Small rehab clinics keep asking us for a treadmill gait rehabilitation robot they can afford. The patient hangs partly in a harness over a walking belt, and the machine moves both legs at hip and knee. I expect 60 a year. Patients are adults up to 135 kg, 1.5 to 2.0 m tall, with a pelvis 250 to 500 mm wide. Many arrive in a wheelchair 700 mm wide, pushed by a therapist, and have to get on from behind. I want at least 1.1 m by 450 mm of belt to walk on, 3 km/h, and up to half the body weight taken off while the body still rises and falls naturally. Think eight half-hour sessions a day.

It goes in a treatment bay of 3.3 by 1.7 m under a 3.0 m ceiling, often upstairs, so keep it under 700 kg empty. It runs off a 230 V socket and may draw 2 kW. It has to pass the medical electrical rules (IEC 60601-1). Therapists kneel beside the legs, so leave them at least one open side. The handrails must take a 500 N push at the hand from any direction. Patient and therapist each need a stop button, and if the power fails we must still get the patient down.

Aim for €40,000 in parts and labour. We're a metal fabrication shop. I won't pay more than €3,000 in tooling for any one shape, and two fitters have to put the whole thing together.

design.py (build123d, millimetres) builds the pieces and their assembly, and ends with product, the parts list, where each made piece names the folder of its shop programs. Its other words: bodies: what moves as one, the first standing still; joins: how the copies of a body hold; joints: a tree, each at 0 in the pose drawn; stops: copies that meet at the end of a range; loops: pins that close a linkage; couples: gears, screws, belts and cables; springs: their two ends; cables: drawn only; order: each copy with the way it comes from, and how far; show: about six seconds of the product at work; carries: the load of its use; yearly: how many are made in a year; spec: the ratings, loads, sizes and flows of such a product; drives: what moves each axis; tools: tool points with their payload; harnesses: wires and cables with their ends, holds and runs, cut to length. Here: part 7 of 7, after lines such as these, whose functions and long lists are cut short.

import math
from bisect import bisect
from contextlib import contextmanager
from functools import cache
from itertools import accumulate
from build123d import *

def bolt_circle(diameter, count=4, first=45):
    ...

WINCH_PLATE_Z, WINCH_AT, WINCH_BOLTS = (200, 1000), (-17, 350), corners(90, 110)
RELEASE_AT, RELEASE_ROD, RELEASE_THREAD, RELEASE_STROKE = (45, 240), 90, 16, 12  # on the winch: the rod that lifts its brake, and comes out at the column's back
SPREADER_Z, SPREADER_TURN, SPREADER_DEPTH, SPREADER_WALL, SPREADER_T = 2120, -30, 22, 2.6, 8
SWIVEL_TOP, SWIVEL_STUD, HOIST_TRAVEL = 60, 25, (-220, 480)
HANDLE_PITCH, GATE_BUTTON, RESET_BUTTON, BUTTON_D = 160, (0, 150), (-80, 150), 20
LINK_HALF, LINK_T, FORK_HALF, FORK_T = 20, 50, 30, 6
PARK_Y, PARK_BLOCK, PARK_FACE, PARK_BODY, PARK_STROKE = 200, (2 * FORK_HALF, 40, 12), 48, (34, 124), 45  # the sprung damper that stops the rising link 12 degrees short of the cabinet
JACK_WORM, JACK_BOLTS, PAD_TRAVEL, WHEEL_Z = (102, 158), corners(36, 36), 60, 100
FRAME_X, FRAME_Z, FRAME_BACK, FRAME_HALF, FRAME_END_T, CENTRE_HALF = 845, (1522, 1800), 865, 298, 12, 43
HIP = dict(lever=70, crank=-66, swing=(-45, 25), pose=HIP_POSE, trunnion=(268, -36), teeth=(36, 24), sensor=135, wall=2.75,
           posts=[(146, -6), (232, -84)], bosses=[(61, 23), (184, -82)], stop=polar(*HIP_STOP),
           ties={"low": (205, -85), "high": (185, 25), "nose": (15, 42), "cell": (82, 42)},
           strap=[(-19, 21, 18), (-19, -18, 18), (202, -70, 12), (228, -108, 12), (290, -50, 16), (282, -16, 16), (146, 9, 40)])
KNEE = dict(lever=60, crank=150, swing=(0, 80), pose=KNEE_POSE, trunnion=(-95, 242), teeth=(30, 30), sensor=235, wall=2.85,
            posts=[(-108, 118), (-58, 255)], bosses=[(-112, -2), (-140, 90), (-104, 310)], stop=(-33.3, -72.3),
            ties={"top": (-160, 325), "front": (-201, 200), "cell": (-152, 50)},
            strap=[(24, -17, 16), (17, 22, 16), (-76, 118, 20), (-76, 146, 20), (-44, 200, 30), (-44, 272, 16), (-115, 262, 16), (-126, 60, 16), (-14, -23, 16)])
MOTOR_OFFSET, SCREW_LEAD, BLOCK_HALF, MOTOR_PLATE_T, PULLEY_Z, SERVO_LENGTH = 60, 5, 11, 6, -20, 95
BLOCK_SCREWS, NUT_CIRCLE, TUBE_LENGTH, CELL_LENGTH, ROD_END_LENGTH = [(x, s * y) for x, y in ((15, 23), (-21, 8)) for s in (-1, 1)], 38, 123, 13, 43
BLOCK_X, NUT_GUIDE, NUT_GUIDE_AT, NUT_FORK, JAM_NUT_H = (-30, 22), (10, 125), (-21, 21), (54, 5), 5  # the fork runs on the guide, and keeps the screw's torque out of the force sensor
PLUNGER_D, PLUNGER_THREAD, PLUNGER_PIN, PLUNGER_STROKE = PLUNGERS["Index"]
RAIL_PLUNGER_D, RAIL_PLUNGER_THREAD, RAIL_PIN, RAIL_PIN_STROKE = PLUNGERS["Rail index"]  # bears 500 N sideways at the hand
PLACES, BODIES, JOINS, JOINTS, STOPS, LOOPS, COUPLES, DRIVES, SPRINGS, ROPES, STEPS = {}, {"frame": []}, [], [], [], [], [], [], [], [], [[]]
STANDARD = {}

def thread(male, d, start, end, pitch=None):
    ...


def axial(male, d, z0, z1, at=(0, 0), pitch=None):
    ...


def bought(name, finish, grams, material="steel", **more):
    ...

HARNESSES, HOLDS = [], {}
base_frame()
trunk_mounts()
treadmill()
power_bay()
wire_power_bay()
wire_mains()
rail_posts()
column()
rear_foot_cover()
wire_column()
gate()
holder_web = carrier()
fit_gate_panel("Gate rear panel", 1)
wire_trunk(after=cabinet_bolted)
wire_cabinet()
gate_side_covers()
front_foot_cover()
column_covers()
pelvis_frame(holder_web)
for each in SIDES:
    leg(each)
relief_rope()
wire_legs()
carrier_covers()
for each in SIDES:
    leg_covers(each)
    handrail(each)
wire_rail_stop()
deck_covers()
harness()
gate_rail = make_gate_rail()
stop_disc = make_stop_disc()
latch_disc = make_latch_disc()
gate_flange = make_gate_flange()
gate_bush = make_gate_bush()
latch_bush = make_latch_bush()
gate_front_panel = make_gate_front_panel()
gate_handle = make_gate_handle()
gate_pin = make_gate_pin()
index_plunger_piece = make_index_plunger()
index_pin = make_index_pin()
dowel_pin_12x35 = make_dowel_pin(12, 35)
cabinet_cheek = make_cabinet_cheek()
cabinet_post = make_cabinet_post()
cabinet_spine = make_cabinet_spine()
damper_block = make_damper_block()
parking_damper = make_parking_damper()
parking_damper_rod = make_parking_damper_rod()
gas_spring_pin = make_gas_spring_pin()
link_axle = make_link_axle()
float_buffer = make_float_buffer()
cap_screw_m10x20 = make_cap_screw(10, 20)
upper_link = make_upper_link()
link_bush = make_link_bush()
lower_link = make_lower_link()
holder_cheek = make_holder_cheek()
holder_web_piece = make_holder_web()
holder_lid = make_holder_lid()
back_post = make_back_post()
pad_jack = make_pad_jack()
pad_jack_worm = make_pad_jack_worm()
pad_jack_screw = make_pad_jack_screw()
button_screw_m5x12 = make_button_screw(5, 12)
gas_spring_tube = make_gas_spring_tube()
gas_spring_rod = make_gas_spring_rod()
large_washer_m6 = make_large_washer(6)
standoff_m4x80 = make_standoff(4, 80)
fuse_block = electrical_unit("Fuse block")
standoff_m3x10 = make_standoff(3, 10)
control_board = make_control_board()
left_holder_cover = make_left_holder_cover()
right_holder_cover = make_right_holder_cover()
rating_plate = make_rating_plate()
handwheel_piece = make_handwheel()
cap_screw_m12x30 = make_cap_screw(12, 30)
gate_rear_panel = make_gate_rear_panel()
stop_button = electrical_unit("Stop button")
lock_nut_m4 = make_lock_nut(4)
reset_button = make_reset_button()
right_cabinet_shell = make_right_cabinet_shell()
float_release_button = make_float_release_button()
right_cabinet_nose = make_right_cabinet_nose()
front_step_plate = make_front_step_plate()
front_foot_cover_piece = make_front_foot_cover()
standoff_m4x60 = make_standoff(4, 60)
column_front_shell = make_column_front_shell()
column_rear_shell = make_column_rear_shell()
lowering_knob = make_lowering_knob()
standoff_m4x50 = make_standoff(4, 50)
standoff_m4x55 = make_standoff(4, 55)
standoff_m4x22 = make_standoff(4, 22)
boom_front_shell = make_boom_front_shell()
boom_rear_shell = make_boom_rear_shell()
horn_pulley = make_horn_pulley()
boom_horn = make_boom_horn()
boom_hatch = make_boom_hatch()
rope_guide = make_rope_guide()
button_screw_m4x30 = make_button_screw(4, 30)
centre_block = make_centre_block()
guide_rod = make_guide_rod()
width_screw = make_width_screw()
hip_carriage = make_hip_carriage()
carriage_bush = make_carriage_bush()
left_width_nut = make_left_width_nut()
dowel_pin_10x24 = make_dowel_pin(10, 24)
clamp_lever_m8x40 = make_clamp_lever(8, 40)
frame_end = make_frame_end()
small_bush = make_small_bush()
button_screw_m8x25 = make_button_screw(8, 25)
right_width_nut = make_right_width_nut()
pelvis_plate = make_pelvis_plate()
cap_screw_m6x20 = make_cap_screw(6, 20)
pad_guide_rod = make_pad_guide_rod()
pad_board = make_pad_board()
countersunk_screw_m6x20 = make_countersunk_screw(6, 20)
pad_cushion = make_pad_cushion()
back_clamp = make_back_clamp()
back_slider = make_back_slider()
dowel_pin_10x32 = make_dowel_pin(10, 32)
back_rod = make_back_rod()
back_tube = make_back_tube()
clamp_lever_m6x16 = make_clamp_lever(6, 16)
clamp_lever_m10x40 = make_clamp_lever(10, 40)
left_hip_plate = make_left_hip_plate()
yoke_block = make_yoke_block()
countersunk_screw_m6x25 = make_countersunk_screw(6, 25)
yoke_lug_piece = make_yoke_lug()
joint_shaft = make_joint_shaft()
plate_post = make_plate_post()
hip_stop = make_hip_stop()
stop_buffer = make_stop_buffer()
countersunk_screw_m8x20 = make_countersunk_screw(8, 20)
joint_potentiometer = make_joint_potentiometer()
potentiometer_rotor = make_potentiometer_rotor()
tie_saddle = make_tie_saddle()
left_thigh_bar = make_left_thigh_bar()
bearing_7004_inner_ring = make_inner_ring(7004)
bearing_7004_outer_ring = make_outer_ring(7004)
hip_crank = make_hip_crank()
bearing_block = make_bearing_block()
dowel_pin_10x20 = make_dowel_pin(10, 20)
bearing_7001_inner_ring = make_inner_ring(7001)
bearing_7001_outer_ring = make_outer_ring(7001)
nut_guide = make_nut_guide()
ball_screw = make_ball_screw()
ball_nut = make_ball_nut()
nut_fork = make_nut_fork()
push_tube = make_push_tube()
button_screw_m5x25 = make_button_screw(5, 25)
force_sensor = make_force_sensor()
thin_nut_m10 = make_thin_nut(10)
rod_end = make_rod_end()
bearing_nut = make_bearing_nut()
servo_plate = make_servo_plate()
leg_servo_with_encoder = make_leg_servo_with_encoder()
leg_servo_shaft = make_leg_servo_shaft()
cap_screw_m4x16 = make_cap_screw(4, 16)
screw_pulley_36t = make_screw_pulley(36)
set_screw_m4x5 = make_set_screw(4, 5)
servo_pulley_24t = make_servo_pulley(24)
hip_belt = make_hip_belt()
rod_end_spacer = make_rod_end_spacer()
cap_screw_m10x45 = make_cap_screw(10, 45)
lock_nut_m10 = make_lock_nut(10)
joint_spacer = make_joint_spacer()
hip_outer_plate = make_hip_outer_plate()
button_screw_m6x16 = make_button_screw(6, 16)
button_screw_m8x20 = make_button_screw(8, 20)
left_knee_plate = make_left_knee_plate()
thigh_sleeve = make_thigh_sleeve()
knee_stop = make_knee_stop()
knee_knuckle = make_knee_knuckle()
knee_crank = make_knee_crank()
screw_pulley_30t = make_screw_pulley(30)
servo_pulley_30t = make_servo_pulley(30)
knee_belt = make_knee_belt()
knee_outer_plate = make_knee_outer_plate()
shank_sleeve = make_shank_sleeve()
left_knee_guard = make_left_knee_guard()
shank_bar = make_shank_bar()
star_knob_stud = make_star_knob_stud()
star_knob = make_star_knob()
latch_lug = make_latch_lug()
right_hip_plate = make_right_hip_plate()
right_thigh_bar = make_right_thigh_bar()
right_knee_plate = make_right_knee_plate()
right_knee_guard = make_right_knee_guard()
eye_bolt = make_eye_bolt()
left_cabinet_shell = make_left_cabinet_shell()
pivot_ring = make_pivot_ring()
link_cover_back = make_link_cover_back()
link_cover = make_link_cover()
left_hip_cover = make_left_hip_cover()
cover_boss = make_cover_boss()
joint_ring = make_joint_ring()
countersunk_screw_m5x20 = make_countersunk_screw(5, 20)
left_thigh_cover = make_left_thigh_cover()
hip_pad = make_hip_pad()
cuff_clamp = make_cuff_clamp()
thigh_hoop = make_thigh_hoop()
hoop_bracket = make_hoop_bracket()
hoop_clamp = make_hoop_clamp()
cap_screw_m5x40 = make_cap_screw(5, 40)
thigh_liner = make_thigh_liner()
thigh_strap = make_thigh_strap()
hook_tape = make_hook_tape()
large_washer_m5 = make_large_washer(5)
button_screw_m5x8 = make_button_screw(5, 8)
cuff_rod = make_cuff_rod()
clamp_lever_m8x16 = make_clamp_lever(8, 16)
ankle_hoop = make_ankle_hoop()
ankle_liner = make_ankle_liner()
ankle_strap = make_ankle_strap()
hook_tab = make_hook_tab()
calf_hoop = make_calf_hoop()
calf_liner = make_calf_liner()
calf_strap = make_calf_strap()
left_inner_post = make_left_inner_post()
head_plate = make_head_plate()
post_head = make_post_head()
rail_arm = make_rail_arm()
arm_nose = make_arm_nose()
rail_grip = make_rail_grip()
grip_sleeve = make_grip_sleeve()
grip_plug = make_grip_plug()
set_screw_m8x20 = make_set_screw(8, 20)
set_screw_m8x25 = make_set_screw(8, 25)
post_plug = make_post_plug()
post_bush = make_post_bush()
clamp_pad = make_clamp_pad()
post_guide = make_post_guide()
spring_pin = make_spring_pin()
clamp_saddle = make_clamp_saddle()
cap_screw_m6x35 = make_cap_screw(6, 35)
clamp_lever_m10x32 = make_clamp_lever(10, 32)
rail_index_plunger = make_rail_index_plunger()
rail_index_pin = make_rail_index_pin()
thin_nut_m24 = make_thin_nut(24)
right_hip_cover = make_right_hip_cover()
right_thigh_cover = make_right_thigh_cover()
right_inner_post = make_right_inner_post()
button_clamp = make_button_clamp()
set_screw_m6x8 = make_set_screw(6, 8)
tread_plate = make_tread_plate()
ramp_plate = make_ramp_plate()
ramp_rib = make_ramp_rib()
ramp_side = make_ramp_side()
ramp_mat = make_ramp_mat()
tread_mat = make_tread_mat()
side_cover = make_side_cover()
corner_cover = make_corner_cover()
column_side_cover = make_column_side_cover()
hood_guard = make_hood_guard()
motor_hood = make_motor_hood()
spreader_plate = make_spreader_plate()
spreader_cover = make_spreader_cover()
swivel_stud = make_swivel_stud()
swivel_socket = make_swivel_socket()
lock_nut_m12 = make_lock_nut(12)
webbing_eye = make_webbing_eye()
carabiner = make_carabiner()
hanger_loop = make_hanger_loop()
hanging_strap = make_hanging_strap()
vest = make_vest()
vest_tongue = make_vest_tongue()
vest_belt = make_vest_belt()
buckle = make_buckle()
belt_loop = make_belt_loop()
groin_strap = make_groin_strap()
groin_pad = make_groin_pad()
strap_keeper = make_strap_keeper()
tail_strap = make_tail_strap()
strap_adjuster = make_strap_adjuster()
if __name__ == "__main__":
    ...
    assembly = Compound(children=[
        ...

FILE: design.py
        *[place * gate_rail for place in PLACES["Gate rail"]],  # Gate rail
        *[place * stop_disc for place in PLACES["Stop disc"]],  # Stop disc
        *[place * latch_disc for place in PLACES["Latch disc"]],  # Latch disc
        *[place * gate_flange for place in PLACES["Gate flange"]],  # Gate flange
        *[place * gate_bush for place in PLACES["Gate bush"]],  # Gate bush
        *[place * latch_bush for place in PLACES["Latch bush"]],  # Latch bush
        *[place * gate_front_panel for place in PLACES["Gate front panel"]],  # Gate front panel
        *[place * gate_handle for place in PLACES["Gate handle"]],  # Gate handle
        *[place * gate_pin for place in PLACES["Gate pin"]],  # Gate pin
        *[place * index_plunger_piece for place in PLACES["Index plunger"]],  # Index plunger
        *[place * index_pin for place in PLACES["Index pin"]],  # Index pin
        *[place * dowel_pin_12x35 for place in PLACES["Dowel pin 12x35"]],  # Dowel pin 12x35
        *[place * cabinet_cheek for place in PLACES["Cabinet cheek"]],  # Cabinet cheek
        *[place * cabinet_post for place in PLACES["Cabinet post"]],  # Cabinet post
        *[place * cabinet_spine for place in PLACES["Cabinet spine"]],  # Cabinet spine
        *[place * damper_block for place in PLACES["Damper block"]],  # Damper block
        *[place * parking_damper for place in PLACES["Parking damper"]],  # Parking damper
        *[place * parking_damper_rod for place in PLACES["Parking damper rod"]],  # Parking damper rod
        *[place * gas_spring_pin for place in PLACES["Gas spring pin"]],  # Gas spring pin
        *[place * link_axle for place in PLACES["Link axle"]],  # Link axle
        *[place * float_buffer for place in PLACES["Float buffer"]],  # Float buffer
        *[place * cap_screw_m10x20 for place in PLACES["Cap screw M10x20"]],  # Cap screw M10x20
        *[place * upper_link for place in PLACES["Upper link"]],  # Upper link
        *[place * link_bush for place in PLACES["Link bush"]],  # Link bush
        *[place * lower_link for place in PLACES["Lower link"]],  # Lower link
        *[place * holder_cheek for place in PLACES["Holder cheek"]],  # Holder cheek
        *[place * holder_web_piece for place in PLACES["Holder web"]],  # Holder web
        *[place * holder_lid for place in PLACES["Holder lid"]],  # Holder lid
        *[place * back_post for place in PLACES["Back post"]],  # Back post
        *[place * pad_jack for place in PLACES["Pad jack"]],  # Pad jack
        *[place * pad_jack_worm for place in PLACES["Pad jack worm"]],  # Pad jack worm
        *[place * pad_jack_screw for place in PLACES["Pad jack screw"]],  # Pad jack screw
        *[place * button_screw_m5x12 for place in PLACES["Button screw M5x12"]],  # Button screw M5x12
        *[place * gas_spring_tube for place in PLACES["Gas spring tube"]],  # Gas spring tube
        *[place * gas_spring_rod for place in PLACES["Gas spring rod"]],  # Gas spring rod
        *[place * large_washer_m6 for place in PLACES["Large washer M6"]],  # Large washer M6
        *[place * standoff_m4x80 for place in PLACES["Standoff M4x80"]],  # Standoff M4x80
        *[place * fuse_block for place in PLACES["Fuse block"]],  # Fuse block
        *[place * standoff_m3x10 for place in PLACES["Standoff M3x10"]],  # Standoff M3x10
        *[place * control_board for place in PLACES["Control board"]],  # Control board
        *[place * left_holder_cover for place in PLACES["Left holder cover"]],  # Left holder cover
        *[place * right_holder_cover for place in PLACES["Right holder cover"]],  # Right holder cover
        *[place * rating_plate for place in PLACES["Rating plate"]],  # Rating plate
        *[place * handwheel_piece for place in PLACES["Handwheel"]],  # Handwheel
        *[place * cap_screw_m12x30 for place in PLACES["Cap screw M12x30"]],  # Cap screw M12x30
        *[place * gate_rear_panel for place in PLACES["Gate rear panel"]],  # Gate rear panel
        *[place * stop_button for place in PLACES["Stop button"]],  # Stop button
        *[place * lock_nut_m4 for place in PLACES["Lock nut M4"]],  # Lock nut M4
        *[place * reset_button for place in PLACES["Reset button"]],  # Reset button
        *[place * right_cabinet_shell for place in PLACES["Right cabinet shell"]],  # Right cabinet shell
        *[place * float_release_button for place in PLACES["Float release button"]],  # Float release button
        *[place * right_cabinet_nose for place in PLACES["Right cabinet nose"]],  # Right cabinet nose
        *[place * front_step_plate for place in PLACES["Front step plate"]],  # Front step plate
        *[place * front_foot_cover_piece for place in PLACES["Front foot cover"]],  # Front foot cover
        *[place * standoff_m4x60 for place in PLACES["Standoff M4x60"]],  # Standoff M4x60
        *[place * column_front_shell for place in PLACES["Column front shell"]],  # Column front shell
        *[place * column_rear_shell for place in PLACES["Column rear shell"]],  # Column rear shell
        *[place * lowering_knob for place in PLACES["Lowering knob"]],  # Lowering knob
        *[place * standoff_m4x50 for place in PLACES["Standoff M4x50"]],  # Standoff M4x50
        *[place * standoff_m4x55 for place in PLACES["Standoff M4x55"]],  # Standoff M4x55
        *[place * standoff_m4x22 for place in PLACES["Standoff M4x22"]],  # Standoff M4x22
        *[place * boom_front_shell for place in PLACES["Boom front shell"]],  # Boom front shell
        *[place * boom_rear_shell for place in PLACES["Boom rear shell"]],  # Boom rear shell
        *[place * horn_pulley for place in PLACES["Horn pulley"]],  # Horn pulley
        *[place * boom_horn for place in PLACES["Boom horn"]],  # Boom horn
        *[place * boom_hatch for place in PLACES["Boom hatch"]],  # Boom hatch
        *[place * rope_guide for place in PLACES["Rope guide"]],  # Rope guide
        *[place * button_screw_m4x30 for place in PLACES["Button screw M4x30"]],  # Button screw M4x30
        *[place * centre_block for place in PLACES["Centre block"]],  # Centre block
        *[place * guide_rod for place in PLACES["Guide rod"]],  # Guide rod
        *[place * width_screw for place in PLACES["Width screw"]],  # Width screw
        *[place * hip_carriage for place in PLACES["Hip carriage"]],  # Hip carriage
        *[place * carriage_bush for place in PLACES["Carriage bush"]],  # Carriage bush
        *[place * left_width_nut for place in PLACES["Left width nut"]],  # Left width nut
        *[place * dowel_pin_10x24 for place in PLACES["Dowel pin 10x24"]],  # Dowel pin 10x24
        *[place * clamp_lever_m8x40 for place in PLACES["Clamp lever M8x40"]],  # Clamp lever M8x40
        *[place * frame_end for place in PLACES["Frame end"]],  # Frame end
        *[place * small_bush for place in PLACES["Small bush"]],  # Small bush
        *[place * button_screw_m8x25 for place in PLACES["Button screw M8x25"]],  # Button screw M8x25
        *[place * right_width_nut for place in PLACES["Right width nut"]],  # Right width nut
        *[place * pelvis_plate for place in PLACES["Pelvis plate"]],  # Pelvis plate
        *[place * cap_screw_m6x20 for place in PLACES["Cap screw M6x20"]],  # Cap screw M6x20
        *[place * pad_guide_rod for place in PLACES["Pad guide rod"]],  # Pad guide rod
        *[place * pad_board for place in PLACES["Pad board"]],  # Pad board
        *[place * countersunk_screw_m6x20 for place in PLACES["Countersunk screw M6x20"]],  # Countersunk screw M6x20
        *[place * pad_cushion for place in PLACES["Pad cushion"]],  # Pad cushion
        *[place * back_clamp for place in PLACES["Back clamp"]],  # Back clamp
        *[place * back_slider for place in PLACES["Back slider"]],  # Back slider
        *[place * dowel_pin_10x32 for place in PLACES["Dowel pin 10x32"]],  # Dowel pin 10x32
        *[place * back_rod for place in PLACES["Back rod"]],  # Back rod
        *[place * back_tube for place in PLACES["Back tube"]],  # Back tube
        *[place * clamp_lever_m6x16 for place in PLACES["Clamp lever M6x16"]],  # Clamp lever M6x16
        *[place * clamp_lever_m10x40 for place in PLACES["Clamp lever M10x40"]],  # Clamp lever M10x40
        *[place * left_hip_plate for place in PLACES["Left hip plate"]],  # Left hip plate
        *[place * yoke_block for place in PLACES["Yoke block"]],  # Yoke block
        *[place * countersunk_screw_m6x25 for place in PLACES["Countersunk screw M6x25"]],  # Countersunk screw M6x25
        *[place * yoke_lug_piece for place in PLACES["Yoke lug"]],  # Yoke lug
        *[place * joint_shaft for place in PLACES["Joint shaft"]],  # Joint shaft
        *[place * plate_post for place in PLACES["Plate post"]],  # Plate post
        *[place * hip_stop for place in PLACES["Hip stop"]],  # Hip stop
        *[place * stop_buffer for place in PLACES["Stop buffer"]],  # Stop buffer
        *[place * countersunk_screw_m8x20 for place in PLACES["Countersunk screw M8x20"]],  # Countersunk screw M8x20
        *[place * joint_potentiometer for place in PLACES["Joint potentiometer"]],  # Joint potentiometer
        *[place * potentiometer_rotor for place in PLACES["Potentiometer rotor"]],  # Potentiometer rotor
        *[place * tie_saddle for place in PLACES["Tie saddle"]],  # Tie saddle
        *[place * left_thigh_bar for place in PLACES["Left thigh bar"]],  # Left thigh bar
        *[place * bearing_7004_inner_ring for place in PLACES["Bearing 7004 inner ring"]],  # Bearing 7004 inner ring
        *[place * bearing_7004_outer_ring for place in PLACES["Bearing 7004 outer ring"]],  # Bearing 7004 outer ring
        *[place * hip_crank for place in PLACES["Hip crank"]],  # Hip crank
        *[place * bearing_block for place in PLACES["Bearing block"]],  # Bearing block
        *[place * dowel_pin_10x20 for place in PLACES["Dowel pin 10x20"]],  # Dowel pin 10x20
        *[place * bearing_7001_inner_ring for place in PLACES["Bearing 7001 inner ring"]],  # Bearing 7001 inner ring
        *[place * bearing_7001_outer_ring for place in PLACES["Bearing 7001 outer ring"]],  # Bearing 7001 outer ring
        *[place * nut_guide for place in PLACES["Nut guide"]],  # Nut guide
        *[place * ball_screw for place in PLACES["Ball screw"]],  # Ball screw
        *[place * ball_nut for place in PLACES["Ball nut"]],  # Ball nut
        *[place * nut_fork for place in PLACES["Nut fork"]],  # Nut fork
        *[place * push_tube for place in PLACES["Push tube"]],  # Push tube
        *[place * button_screw_m5x25 for place in PLACES["Button screw M5x25"]],  # Button screw M5x25
        *[place * force_sensor for place in PLACES["Force sensor"]],  # Force sensor
        *[place * thin_nut_m10 for place in PLACES["Thin nut M10"]],  # Thin nut M10
        *[place * rod_end for place in PLACES["Rod end"]],  # Rod end
        *[place * bearing_nut for place in PLACES["Bearing nut"]],  # Bearing nut
        *[place * servo_plate for place in PLACES["Servo plate"]],  # Servo plate
        *[place * leg_servo_with_encoder for place in PLACES["Leg servo with encoder"]],  # Leg servo with encoder
        *[place * leg_servo_shaft for place in PLACES["Leg servo shaft"]],  # Leg servo shaft
        *[place * cap_screw_m4x16 for place in PLACES["Cap screw M4x16"]],  # Cap screw M4x16
        *[place * screw_pulley_36t for place in PLACES["Screw pulley 36T"]],  # Screw pulley 36T
        *[place * set_screw_m4x5 for place in PLACES["Set screw M4x5"]],  # Set screw M4x5
        *[place * servo_pulley_24t for place in PLACES["Servo pulley 24T"]],  # Servo pulley 24T
        *[place * hip_belt for place in PLACES["Hip belt"]],  # Hip belt
        *[place * rod_end_spacer for place in PLACES["Rod end spacer"]],  # Rod end spacer
        *[place * cap_screw_m10x45 for place in PLACES["Cap screw M10x45"]],  # Cap screw M10x45
        *[place * lock_nut_m10 for place in PLACES["Lock nut M10"]],  # Lock nut M10
        *[place * joint_spacer for place in PLACES["Joint spacer"]],  # Joint spacer
        *[place * hip_outer_plate for place in PLACES["Hip outer plate"]],  # Hip outer plate
        *[place * button_screw_m6x16 for place in PLACES["Button screw M6x16"]],  # Button screw M6x16
        *[place * button_screw_m8x20 for place in PLACES["Button screw M8x20"]],  # Button screw M8x20
        *[place * left_knee_plate for place in PLACES["Left knee plate"]],  # Left knee plate
        *[place * thigh_sleeve for place in PLACES["Thigh sleeve"]],  # Thigh sleeve
        *[place * knee_stop for place in PLACES["Knee stop"]],  # Knee stop
        *[place * knee_knuckle for place in PLACES["Knee knuckle"]],  # Knee knuckle
        *[place * knee_crank for place in PLACES["Knee crank"]],  # Knee crank
        *[place * screw_pulley_30t for place in PLACES["Screw pulley 30T"]],  # Screw pulley 30T
        *[place * servo_pulley_30t for place in PLACES["Servo pulley 30T"]],  # Servo pulley 30T
        *[place * knee_belt for place in PLACES["Knee belt"]],  # Knee belt
        *[place * knee_outer_plate for place in PLACES["Knee outer plate"]],  # Knee outer plate
        *[place * shank_sleeve for place in PLACES["Shank sleeve"]],  # Shank sleeve
        *[place * left_knee_guard for place in PLACES["Left knee guard"]],  # Left knee guard
        *[place * shank_bar for place in PLACES["Shank bar"]],  # Shank bar
        *[place * star_knob_stud for place in PLACES["Star knob stud"]],  # Star knob stud
        *[place * star_knob for place in PLACES["Star knob"]],  # Star knob
        *[place * latch_lug for place in PLACES["Latch lug"]],  # Latch lug
        *[place * right_hip_plate for place in PLACES["Right hip plate"]],  # Right hip plate
        *[place * right_thigh_bar for place in PLACES["Right thigh bar"]],  # Right thigh bar
        *[place * right_knee_plate for place in PLACES["Right knee plate"]],  # Right knee plate
        *[place * right_knee_guard for place in PLACES["Right knee guard"]],  # Right knee guard
        *[place * eye_bolt for place in PLACES["Eye bolt"]],  # Eye bolt
        *[place * left_cabinet_shell for place in PLACES["Left cabinet shell"]],  # Left cabinet shell
        *[place * pivot_ring for place in PLACES["Pivot ring"]],  # Pivot ring
        *[place * link_cover_back for place in PLACES["Link cover back"]],  # Link cover back
        *[place * link_cover for place in PLACES["Link cover"]],  # Link cover
        *[place * left_hip_cover for place in PLACES["Left hip cover"]],  # Left hip cover
        *[place * cover_boss for place in PLACES["Cover boss"]],  # Cover boss
        *[place * joint_ring for place in PLACES["Joint ring"]],  # Joint ring
        *[place * countersunk_screw_m5x20 for place in PLACES["Countersunk screw M5x20"]],  # Countersunk screw M5x20
        *[place * left_thigh_cover for place in PLACES["Left thigh cover"]],  # Left thigh cover
        *[place * hip_pad for place in PLACES["Hip pad"]],  # Hip pad
        *[place * cuff_clamp for place in PLACES["Cuff clamp"]],  # Cuff clamp
        *[place * thigh_hoop for place in PLACES["Thigh hoop"]],  # Thigh hoop
        *[place * hoop_bracket for place in PLACES["Hoop bracket"]],  # Hoop bracket
        *[place * hoop_clamp for place in PLACES["Hoop clamp"]],  # Hoop clamp
        *[place * cap_screw_m5x40 for place in PLACES["Cap screw M5x40"]],  # Cap screw M5x40
        *[place * thigh_liner for place in PLACES["Thigh liner"]],  # Thigh liner
        *[place * thigh_strap for place in PLACES["Thigh strap"]],  # Thigh strap
        *[place * hook_tape for place in PLACES["Hook tape"]],  # Hook tape
        *[place * large_washer_m5 for place in PLACES["Large washer M5"]],  # Large washer M5
        *[place * button_screw_m5x8 for place in PLACES["Button screw M5x8"]],  # Button screw M5x8
        *[place * cuff_rod for place in PLACES["Cuff rod"]],  # Cuff rod
        *[place * clamp_lever_m8x16 for place in PLACES["Clamp lever M8x16"]],  # Clamp lever M8x16
        *[place * ankle_hoop for place in PLACES["Ankle hoop"]],  # Ankle hoop
        *[place * ankle_liner for place in PLACES["Ankle liner"]],  # Ankle liner
        *[place * ankle_strap for place in PLACES["Ankle strap"]],  # Ankle strap
        *[place * hook_tab for place in PLACES["Hook tab"]],  # Hook tab
        *[place * calf_hoop for place in PLACES["Calf hoop"]],  # Calf hoop
        *[place * calf_liner for place in PLACES["Calf liner"]],  # Calf liner
        *[place * calf_strap for place in PLACES["Calf strap"]],  # Calf strap
        *[place * left_inner_post for place in PLACES["Left inner post"]],  # Left inner post
        *[place * head_plate for place in PLACES["Head plate"]],  # Head plate
        *[place * post_head for place in PLACES["Post head"]],  # Post head
        *[place * rail_arm for place in PLACES["Rail arm"]],  # Rail arm
        *[place * arm_nose for place in PLACES["Arm nose"]],  # Arm nose
        *[place * rail_grip for place in PLACES["Rail grip"]],  # Rail grip
        *[place * grip_sleeve for place in PLACES["Grip sleeve"]],  # Grip sleeve
        *[place * grip_plug for place in PLACES["Grip plug"]],  # Grip plug
        *[place * set_screw_m8x20 for place in PLACES["Set screw M8x20"]],  # Set screw M8x20
        *[place * set_screw_m8x25 for place in PLACES["Set screw M8x25"]],  # Set screw M8x25
        *[place * post_plug for place in PLACES["Post plug"]],  # Post plug
        *[place * post_bush for place in PLACES["Post bush"]],  # Post bush
        *[place * clamp_pad for place in PLACES["Clamp pad"]],  # Clamp pad
        *[place * post_guide for place in PLACES["Post guide"]],  # Post guide
        *[place * spring_pin for place in PLACES["Spring pin"]],  # Spring pin
        *[place * clamp_saddle for place in PLACES["Clamp saddle"]],  # Clamp saddle
        *[place * cap_screw_m6x35 for place in PLACES["Cap screw M6x35"]],  # Cap screw M6x35
        *[place * clamp_lever_m10x32 for place in PLACES["Clamp lever M10x32"]],  # Clamp lever M10x32
        *[place * rail_index_plunger for place in PLACES["Rail index plunger"]],  # Rail index plunger
        *[place * rail_index_pin for place in PLACES["Rail index pin"]],  # Rail index pin
        *[place * thin_nut_m24 for place in PLACES["Thin nut M24"]],  # Thin nut M24
        *[place * right_hip_cover for place in PLACES["Right hip cover"]],  # Right hip cover
        *[place * right_thigh_cover for place in PLACES["Right thigh cover"]],  # Right thigh cover
        *[place * right_inner_post for place in PLACES["Right inner post"]],  # Right inner post
        *[place * button_clamp for place in PLACES["Button clamp"]],  # Button clamp
        *[place * set_screw_m6x8 for place in PLACES["Set screw M6x8"]],  # Set screw M6x8

        *[place * tread_plate for place in PLACES["Tread plate"]],  # Tread plate
        *[place * ramp_plate for place in PLACES["Ramp plate"]],  # Ramp plate
        *[place * ramp_rib for place in PLACES["Ramp rib"]],  # Ramp rib
        *[place * ramp_side for place in PLACES["Ramp side"]],  # Ramp side
        *[place * ramp_mat for place in PLACES["Ramp mat"]],  # Ramp mat
        *[place * tread_mat for place in PLACES["Tread mat"]],  # Tread mat
        *[place * side_cover for place in PLACES["Side cover"]],  # Side cover
        *[place * corner_cover for place in PLACES["Corner cover"]],  # Corner cover
        *[place * column_side_cover for place in PLACES["Column side cover"]],  # Column side cover
        *[place * hood_guard for place in PLACES["Hood guard"]],  # Hood guard
        *[place * motor_hood for place in PLACES["Motor hood"]],  # Motor hood
        *[place * spreader_plate for place in PLACES["Spreader plate"]],  # Spreader plate
        *[place * spreader_cover for place in PLACES["Spreader cover"]],  # Spreader cover
        *[place * swivel_stud for place in PLACES["Swivel stud"]],  # Swivel stud
        *[place * swivel_socket for place in PLACES["Swivel socket"]],  # Swivel socket
        *[place * lock_nut_m12 for place in PLACES["Lock nut M12"]],  # Lock nut M12
        *[place * webbing_eye for place in PLACES["Webbing eye"]],  # Webbing eye
        *[place * carabiner for place in PLACES["Carabiner"]],  # Carabiner
        *[place * hanger_loop for place in PLACES["Hanger loop"]],  # Hanger loop
        *[place * hanging_strap for place in PLACES["Hanging strap"]],  # Hanging strap
        *[place * vest for place in PLACES["Vest"]],  # Vest
        *[place * vest_tongue for place in PLACES["Vest tongue"]],  # Vest tongue
        *[place * vest_belt for place in PLACES["Vest belt"]],  # Vest belt
        *[place * buckle for place in PLACES["Buckle"]],  # Buckle
        *[place * belt_loop for place in PLACES["Belt loop"]],  # Belt loop
        *[place * groin_strap for place in PLACES["Groin strap"]],  # Groin strap
        *[place * groin_pad for place in PLACES["Groin pad"]],  # Groin pad
        *[place * strap_keeper for place in PLACES["Strap keeper"]],  # Strap keeper
        *[place * tail_strap for place in PLACES["Tail strap"]],  # Tail strap
        *[place * strap_adjuster for place in PLACES["Strap adjuster"]],  # Strap adjuster
    ])


# ---------------------------------------------------------------- Product

WHITE, GREY, BLACK, ORANGE = "#f3f2ec", "#8a90a0", "#1c1c1e", "#e07820"
MADE = [  # material, finish, pieces
    ("mild steel S235", "dark grey paint", "Side beam, Cross member, Sill, Outrigger, Post stub, Foot pad, Post pad, Column pad, Floor pan, Front plate, Gearmotor plate, Gearmotor foot, Gearmotor bed, "
     "Axle bracket, Bearer bracket, Deck bearer, Tread lug, Tread post, Guard post, Cover post, Step arm, Step stub, Step post, "
     "Column foot, Upright, Boom cheek, Clevis plate, Clevis bridge, Winch plate, Cover bar, Shelf, Boom floor, Guide plate, Horn bracket, "
     "Upper hinge bracket, Lower hinge bracket, Cabinet cheek, Cabinet spine, Cabinet post, Damper block"),
    ("mild steel S235", f"{WHITE} paint", "Side cover, Column side cover, Corner cover, Tread plate, Ramp plate, Ramp side, Ramp rib, Post flange, Post tube, Post key, Post head, Head plate, "
     "Rail arm, Arm nose, Gate stile, Latch disc, Stop disc, Gate rail, Gate flange, Gate front panel, Gate rear panel, Holder cheek, Holder web, Holder lid, Back post"),
    ("mild steel S235", f"{BLACK} paint", "Spreader plate"),
    ("structural steel S355", "#34343a paint", "Rail grip"),
    ("structural steel S355", "zinc steel", "Roller tube, Roller hub, Drive hub, Axle collar, Cable bar, Hood guard, Front step plate, Rear step plate, Post step plate, "
     "Rope drum, Drum washer, Load pin keeper, Hip crank, Knee crank, Yoke lug, Latch lug"),
    ("structural steel S355", "chrome", "Left inner post, Right inner post"),
    ("steel C45", "chrome", "Cuff rod"),
    ("alloy steel 42CrMo4", "blackened steel", "Hip stop, Knee stop, Gas spring pin"),
    ("steel C45", "bright steel", "Roller axle, Sheave axle, Pulley pin, Spring rod, Gate pin, Link axle, Joint shaft"),
    ("stainless steel 304", "stainless steel", "Clamp saddle, Back rod, Back tube, Pad guide rod, Thigh hoop, Calf hoop, Ankle hoop, Hoop bracket"),
    ("aluminium 6061-T6", "aluminium", "Button clamp, Rating plate, Magnet arm, Sheave, Sheave spacer, Long sheave spacer, Short sheave spacer, Pulley spacer, Pulley carriage, Preload beam, Pelvis plate, Centre block, "
     "Frame end, Hip carriage, Yoke block, Back slider, Back clamp, Hip outer plate, Knee outer plate, Plate post, Joint spacer, Thigh sleeve, Shank sleeve, Cuff clamp, Hoop clamp, Bearing block, Servo plate"),
    ("aluminium 6061-T6", f"{WHITE} paint", "Lower link, Upper link, Pad board, Left hip plate, Right hip plate, Left knee plate, Right knee plate"),
    ("aluminium 7075-T6", "aluminium", "Left thigh bar, Right thigh bar, Knee knuckle, Shank bar, Push tube, Post bush"),
    ("phosphor bronze", "bronze", "Carriage bush, Clamp pad, Nut fork"),
    ("spring steel", "blackened steel", "Unloading spring"),
    ("acetal (POM)", "white plastic", "Spring sleeve, Post guide, Drum keeper"),
    ("acetal (POM)", "#77787c plastic", "Rope guide"),
    ("ABS V0", f"{WHITE} plastic", "Motor hood, Post foot cover, Front foot cover, Rear foot cover, Left cabinet shell, Right cabinet shell, Right cabinet nose, Left holder cover, Right holder cover, Link cover, Link cover back, "
     "Left hip cover, Right hip cover, Left thigh cover, Right thigh cover, Cover boss"),
    ("ABS V0", f"{GREY} paint", "Column front shell, Column rear shell, Boom front shell, Boom rear shell, Boom hatch"),
    ("ABS", f"{BLACK} plastic", "Spreader cover"),
    ("ABS", f"{ORANGE} plastic", "Joint ring, Pivot ring"),
    ("PA12", f"{GREY} paint", "Boom horn"),
    ("PA12", f"{WHITE} plastic", "Left knee guard, Right knee guard"),
    ("plywood", "black paint", "Deck board"),
    ("phenolic laminate", f"{BLACK} plastic", "Deck facing"),
    ("rubber", "black rubber", "Ramp mat, Tread mat"),
    ("foam", "black rubber", "Pad cushion, Hip pad"),
    ("fabric", "black fabric", "Hanger loop, Hanging strap, Vest, Vest tongue, Vest belt, Belt loop, Groin strap, Tail strap, Strap keeper, Groin pad, Thigh liner, Calf liner, Ankle liner, "
     "Calf strap, Ankle strap, Thigh strap, Hook tape, Hook tab"),
    ("FR4", "green plastic", "Control board")]

SERVO_NAME = "servo motor 48 V 200 W, 0.64 N m, 3000 rpm rated and 5000 at most, 60 flange, with absolute encoder"
GEARMOTOR = "servo gearmotor 230 V 750 W with encoder and 5:1 planetary gearbox, 11 N m, 600 rpm"
WINCH = ("servo motor 48 V 300 W, 0.95 N m, with encoder and 160:1 helical bevel gearbox, 120 N m; geared limit switches, "
         "spring brake with hand release, and centrifugal lowering brake")
PRELOAD = "in-line linear actuator 48 V 100 W with encoder and end switches, self-locking, 6000 N, stroke 150"
BALL_SCREW = "ball screw 16 x 5 with flanged nut, machined end, 13.5 kN"
WIDTH_SET = "lead screw set Tr16 x 4, right and left hand, with two bronze nuts"
JACK = "worm gearbox jack with travelling lead screw Tr14 x 4, 4:1, self-locking"
GAS_SPRING = "lockable gas strut with Bowden release, filled to 2280 N, 30% progression, locks 10 kN, 438 between eyes with 14 mm PTFE-lined bushes, stroke 150"
PLUNGER = "sprung index plunger M20 x 1.5 with ball knob, hardened and ground pin 10, travel 10"
RAIL_PLUNGER = "sprung index plunger M24 x 2 with ball knob, hardened and ground pin 16, travel 12"
STAR_KNOB = "sprung clamping index plunger M12 x 16 with lobed knob 32, hardened pin 6, travel 10"
DAMPER = "gas sprung damper M20 x 1.5 with polyurethane cap, 450 N, stroke 50"
SWIVEL = "rope swivel with thrust bearing, M12 stud, 10 kN"
BOUGHT = {
    "Leg servo with encoder": bought(SERVO_NAME, "black paint", 940, threads=[axial(False, 4, 0, 14, at) for at in bolt_circle(70)]),
    "Leg servo shaft": bought(SERVO_NAME, "bright steel", 115),
    "Treadmill gearmotor with encoder": bought(GEARMOTOR, "black paint", 4600, threads=[axial(False, 6, 0, 14, at) for at in bolt_circle(90)]),
    "Treadmill gearmotor shaft": bought(GEARMOTOR, "bright steel", 530),
    "Winch gearmotor with encoder": bought(WINCH, "grey paint", 8200, threads=[axial(False, 8, 0, 16, at) for at in WINCH_BOLTS]),
    "Winch shaft": bought(WINCH, "bright steel", 650, threads=[axial(False, 10, 164, 144)]),
    "Winch release rod": bought(WINCH, "zinc steel", 55, threads=[axial(True, 8, -RELEASE_ROD, RELEASE_THREAD - RELEASE_ROD)]),
    "Lowering knob": bought("ball knob 40 mm, M8, red", "#d02820 plastic", 42, "bakelite", threads=[axial(False, 8, 0, RELEASE_THREAD)]),
    "Fall buffer": bought("polyurethane spring 70 Shore A, 32 x 10.5 x 60", "black rubber", 50, "rubber"),
    "Float buffer": bought("polyurethane buffer sleeve 20 x 40 x 50", "black rubber", 55, "rubber"),
    "Preload actuator with encoder": bought(PRELOAD, "aluminium", 2300),
    "Preload actuator rod": bought(PRELOAD, "chrome", 600),
    "Ball screw": bought(BALL_SCREW, "bright steel", 250, threads=[axial(True, 12, PULLEY_Z, -10, pitch=1)]),
    "Ball nut": bought(BALL_SCREW, "grey steel", 200),
    "Nut guide": bought("hardened and ground pin 10 m6 x 125", "bright steel", 77),
    "Bearing nut": bought("self-locking bearing nut M12 x 1", "blackened steel", 10, threads=[axial(False, 12, 0, 8, pitch=1)]),
    "Force sensor": bought("in-line load cell 5 kN with M10 studs and socket", "stainless steel", 60, threads=[axial(True, 10, 0, -12), axial(True, 10, CELL_LENGTH, CELL_LENGTH + JAM_NUT_H + 14)]),
    "Rod end": bought("rod end M10, female, bore 10, 14 kN", "zinc steel", 70, threads=[axial(False, 10, -ROD_END_LENGTH, 20 - ROD_END_LENGTH)]),
    "Rod end spacer": bought("spacer ring 10.2 x 14 x 5", "zinc steel", 3),
    "Stop buffer": bought("polyurethane buffer sleeve 14 x 22 x 32", "black rubber", 9, "rubber"),
    "Joint potentiometer": bought("hollow shaft potentiometer 10 k with socket", "black plastic", 14, "PA6"),
    "Potentiometer rotor": bought("hollow shaft potentiometer 10 k with socket", "aluminium", 18, "aluminium"),
    **{f"{kind} pulley {teeth}T": bought(f"timing pulley HTD 3M, {teeth} teeth, 15 mm belt, bore {d}", "aluminium", teeth + 5, "aluminium", threads=[thread(False, 4, (d / 2, 0, 3.5), (12, 0, 3.5))])
       for sizes in (HIP, KNEE) for kind, teeth, d in zip(("Screw", "Servo"), sizes["teeth"], (10, 14))},
    **{name: bought("timing belt HTD 3M, 15 wide, 210 long", "black rubber", 7, "rubber", flexible=True) for name in ("Hip belt", "Knee belt")},
    "Roller pulley": bought("timing pulley HTD 5M, 60 teeth, 25 mm belt, bolt-on", "aluminium", 380, "aluminium"),
    "Gearmotor pulley": bought("timing pulley HTD 5M, 24 teeth, 25 mm belt, no flanges, bore 19, keyway", "grey steel", 220, threads=[thread(False, 5, (-17, 0, 34), (-9.5, 0, 34))]),
    "Roller drive belt": bought("timing belt HTD 5M, 25 wide, 575 long", "black rubber", 55, "rubber", flexible=True),
    "Walking belt": bought("endless treadmill belt, PVC on polyester, 540 x 2.5 x 3150", "#2a2a2c rubber", 5000, "rubber"),
    "Width screw": bought(WIDTH_SET, "bright steel", 800),
    **{f"{side} width nut": bought(WIDTH_SET, "bronze", 95, "bronze") for side in ("Left", "Right")},
    "Guide rod": bought("hardened and ground shaft 20 h6 x 596, ends tapped M8", "chrome", 1450, threads=[axial(False, 8, 0, 18), axial(False, 8, 2 * FRAME_HALF, 2 * FRAME_HALF - 18)]),
    "Pad jack": bought(JACK, "aluminium", 450, "aluminium", threads=[axial(False, 5, FORK_HALF, FORK_HALF - 10, at) for at in JACK_BOLTS]),
    "Pad jack worm": bought(JACK, "bright steel", 80),
    "Pad jack screw": bought(JACK, "bright steel", 350, threads=[axial(False, 6, 0, 14)]),
    "Handwheel": bought("spoked handwheel 100 with folding handle, bore 10", "black plastic", 110, "PA6-GF30", threads=[thread(False, 5, (13, 0, 9), (5, 0, 9))]),
    "Gas spring tube": bought(GAS_SPRING, "black paint", 280),
    "Gas spring rod": bought(GAS_SPRING, "chrome", 290),
    "Parking damper": bought(DAMPER, "blackened steel", 140, threads=[axial(True, 20, *PARK_BODY)]),
    "Parking damper rod": bought(DAMPER, "chrome", 55),
    "Index plunger": bought(PLUNGER, "blackened steel", 75, threads=[axial(True, PLUNGER_D, 0, PLUNGER_THREAD)]),
    "Thin nut M20": {"bought": "ISO4035 M20x1.5"},
    "Thin nut M24": {"bought": "ISO4035 M24x2"},
    "Thin nut M12": {"bought": "ISO4035 M12"},
    "Thin nut M10": {"bought": "ISO4035 M10"},
    "Index pin": bought(PLUNGER, "black plastic", 60),
    "Rail index plunger": bought(RAIL_PLUNGER, "blackened steel", 105, threads=[axial(True, RAIL_PLUNGER_D, 0, RAIL_PLUNGER_THREAD)]),
    "Rail index pin": bought(RAIL_PLUNGER, "black plastic", 115),
    "Latch bush": bought("hardened locating bush DIN 179, 10 x 15 x 12", "bright steel", 9),
    "Star knob stud": bought(STAR_KNOB, "blackened steel", 22, threads=[axial(True, 12, 0, -16)]),
    "Star knob": bought(STAR_KNOB, "black plastic", 20),
    "Small bush": bought("flanged bronze bush 10 x 14 x 8", "bronze", 8, "bronze"),
    "Gate bush": bought("flanged bronze bush 20 x 25 x 15", "bronze", 30, "bronze"),
    "Link bush": bought("flanged bronze bush 20 x 25 x 25", "bronze", 50, "bronze"),
    **{f"Bearing 6205 {part} ring": {"bought": "BEARING 6205"} for part in ("inner", "outer")},
    **{f"Bearing 6304 {part} ring": bought("sealed deep groove ball bearing 6304, 20 x 52 x 15", "bright steel", grams) for part, grams in (("inner", 40), ("outer", 105))},
    **{f"Bearing 7001 {part} ring": bought("sealed angular contact ball bearing pair 7001 DB, 12 x 28 x 16", "bright steel", grams) for part, grams in (("inner", 14), ("outer", 30))},
    **{f"Bearing 7004 {part} ring": bought("sealed angular contact ball bearing 7004, 20 x 42 x 12", "bright steel", grams) for part, grams in (("inner", 22), ("outer", 46))},
    "Bore circlip": bought("bore circlip DIN 472 52 x 2, groove 55 x 2.15", "blackened steel", 9, "spring steel", flexible=True),
    "Levelling foot": bought("machine foot M12 x 50, base 60, 500 kg", "black plastic", 150, threads=[axial(True, 12, 24, 66)]),
    "Rope load pin": bought("load measuring pin 20 x 68 for a 26 clevis, 10 kN, with keeper slot and M8 socket", "stainless steel", 160),
    "Spring balancer": bought("spring balancer 50 N with 2 m of rope", "black paint", 1300),
    "Horn pulley": bought("rope pulley 40 on a ball bearing, bore 6", "white plastic", 25, "PA6"),
    "Swivel stud": bought(SWIVEL, "blackened steel", 80, threads=[axial(True, 12, 0, -SWIVEL_STUD)]),
    "Swivel socket": bought(SWIVEL, "blackened steel", 70),
    "Webbing eye": bought("eye bolt M8 for 25 mm webbing, 5 kN", "blackened steel", 45, threads=[thread(True, 8, (0, 6, 0), (0, 13.5, 0))]),
    "Carabiner": bought("screw gate carabiner link for 38 mm webbing, 20 kN", "aluminium", 55, "aluminium"),
    "Buckle": bought("cam buckle clip for 38 mm webbing", "black plastic", 45, "PA6"),
    "Strap adjuster": bought("sliding bar adjuster clip for 38 mm webbing, 10 kN", "zinc steel", 45),
    "Grip sleeve": bought("rubber grip sleeve for 40 mm tube, 550 long", "#44444a rubber", 120, "rubber", flexible=True),
    "Grip plug": bought("ribbed end plug for tube 40 x 5", "black plastic", 10, "LDPE"),
    "Post plug": bought("ribbed domed plug for tube 45 x 10", "black plastic", 14, "LDPE"),
    "Spring pin": bought("slotted spring pin ISO 8752 8 x 80", "blackened steel", 19),
    "Gate handle": bought("bow handle 160, M6", f"{ORANGE} plastic", 110, "PA6", threads=[axial(False, 6, 0, 13, (s * HANDLE_PITCH / 2, 0)) for s in (-1, 1)]),
    "Mains inlet": bought("C14 mains inlet with two-pole switch and 10 A fuses, 250 V", "black plastic", 45, "PA6"),
    "Network socket": bought("RJ45 panel socket for the console's CAN link", "black plastic", 20, "PA6"),
    "Mains filter": bought("medical mains filter 250 V 10 A", "zinc steel", 300),
    "Isolating transformer": bought("medical isolating transformer 230 V / 230 V 2000 VA", "grey paint", 19000),
    "Contactor": bought("safety contactor 230 V 12 A with mirror contact, coil 24 V with suppressor", "grey plastic", 370, "PA6"),
    "Safety relay": bought("two-channel emergency stop relay 24 V with four safe outputs, monitored reset and feedback loop", "yellow plastic", 200, "PA6"),
    "Logic supply": bought("enclosed power supply 230 V to 24 V 75 W, current limited", "aluminium", 500, "aluminium"),
    "Drive supply": bought("enclosed power supply 230 V to 48 V 1500 W, 3000 W for 5 s, with inrush limiter and braking clamp", "aluminium", 3400, "aluminium"),
    "Treadmill drive": bought("servo drive 230 V 750 W with 24 V logic, two-channel safe torque off and screen terminals, CANopen", "black plastic", 1300, "PC"),
    "Terminal rail": bought("terminal block set, 23 through ways, 6 mm2, with fuses of 25 A (legs), 12 A (column) and 3 A (24 V), and earth ways on its foot", "grey plastic", 300, "PA6"),
    "Distribution block": bought("distribution terminal block, 9 ways of four clamps, with earth ways on its foot", "grey plastic", 90, "PA6"),
    "Fuse block": bought("distribution terminal block, 9 ways, 6 mm2, with four 10 A fuses from its 48 V way, and earth ways on its foot", "grey plastic", 120, "PA6"),
    "Cooling fan": bought("axial fan 92 x 92 x 25, 24 V 3 W, 87 m3/h", "black plastic", 85, "PBT-GF30"),
    "Servo drive": bought("servo drive 48 V 10 A, 30 A peak, CANopen, with limit switch inputs, and two-channel safe torque off that also drops its brake output", "black paint", 330, "aluminium"),
    "Preload driver": bought("DC motor controller 48 V 5 A with 24 V logic, CANopen, with bridge and analogue inputs", "black paint", 250, "aluminium"),
    "Travel sensor": bought("magnetic linear position sensor, 160 mm", "aluminium", 110, "aluminium"),
    "Travel magnet": {"bought": "MAGNET 10x3"},
    "Stop button": bought("emergency stop button in a box, 40 mm head, twist release, 2 NC", "#d02820 plastic", 120, "PC"),
    "Reset button": bought("momentary push button, 1 NO, M20 x 1.5", "#2060c0 plastic", 15, "PA6", threads=[axial(True, BUTTON_D, 0, -18)]),
    "Float release button": bought("latching release button for two Bowden cables, M20 x 1.5", "black plastic", 40, "PA6", threads=[axial(True, BUTTON_D, 0, -30)]),
    "Cable bush": bought("push-in cable bush for a 20 mm hole", "black plastic", 2, "PA6"),
    "Edge bush": bought("push-in cable bush for a 25 mm hole", "black plastic", 2, "PA6"),
    "Stop socket": bought("M12 panel socket, 4 poles, with M20 x 1.5 thread and leads", "black plastic", 12, "PA6", threads=[axial(True, 20, 0, -14)]),
    "Eye bolt": bought("eye bolt M6 x 9", "zinc steel", 16, threads=[axial(True, 6, 0, -9)]),
    "Tie saddle": bought("screwed cable tie saddle mount, M4", "black plastic", 1.5, "PA6"),
    "Tie mount": bought("bonded cable tie mount 20 x 20", "black plastic", 1, "ABS")}

PIECES = {name: {"folder": name.lower().replace(" ", "_"), "material": material, "finish": finish} for material, finish, names in MADE for name in names.split(", ")}
for name in ("Hanger loop", "Hanging strap", "Vest belt", "Belt loop", "Groin strap", "Tail strap", "Calf strap", "Ankle strap", "Thigh strap", "Hook tape", "Hook tab"):
    PIECES[name]["flexible"] = True

WALK = [(-28, -7), (-8, 2), (8, 22), (-22, 48)]  # hip and knee from heel strike through stance, toe off and swing
SHOW = [{"move": {"swivel": -SPREADER_TURN, "winch": -30, "left width": 29}, "seconds": 0.8}, {"move": {"pelvis float": 78, "parking damper": PARK_STROKE}, "seconds": 1.6}]
SHOW += [{"move": {"treadmill": 300 * (k + 1), **{f"{side} {limb}": angle for side, lag in (("left", 0), ("right", 2)) for limb, angle in zip(("hip", "knee"), WALK[(k + lag) % 4])}},
          "seconds": 0.7, "steady": True} for k in range(5)]

product = {
    "name": "Treadmill gait rehabilitation robot",
    "yearly": 60,
    "pieces": {name: entry for name, entry in {**PIECES, **BOUGHT, **STANDARD}.items() if name in PLACES},
    "bodies": BODIES, "joins": JOINS, "joints": JOINTS, "stops": STOPS, "loops": LOOPS, "couples": COUPLES, "springs": SPRINGS, "drives": DRIVES,
    "tools": [{"on": "Spreader plate-1", "at": [0, 0, SPREADER_Z + SPREADER_DEPTH - SPREADER_T], "payload_kg": 135}],
    "carries": [{"on": ["Deck board-1"], "newtons": 1350}, {"on": ["Spreader plate-1"], "newtons": 1350}],
    "cables": ROPES,
    "harnesses": HARNESSES,
    "order": STEPS[0],
    "show": SHOW,
    "spec": {"size": [2950, None, 2660], "grams": 590000, "volts": 230, "watts": 2000},
}
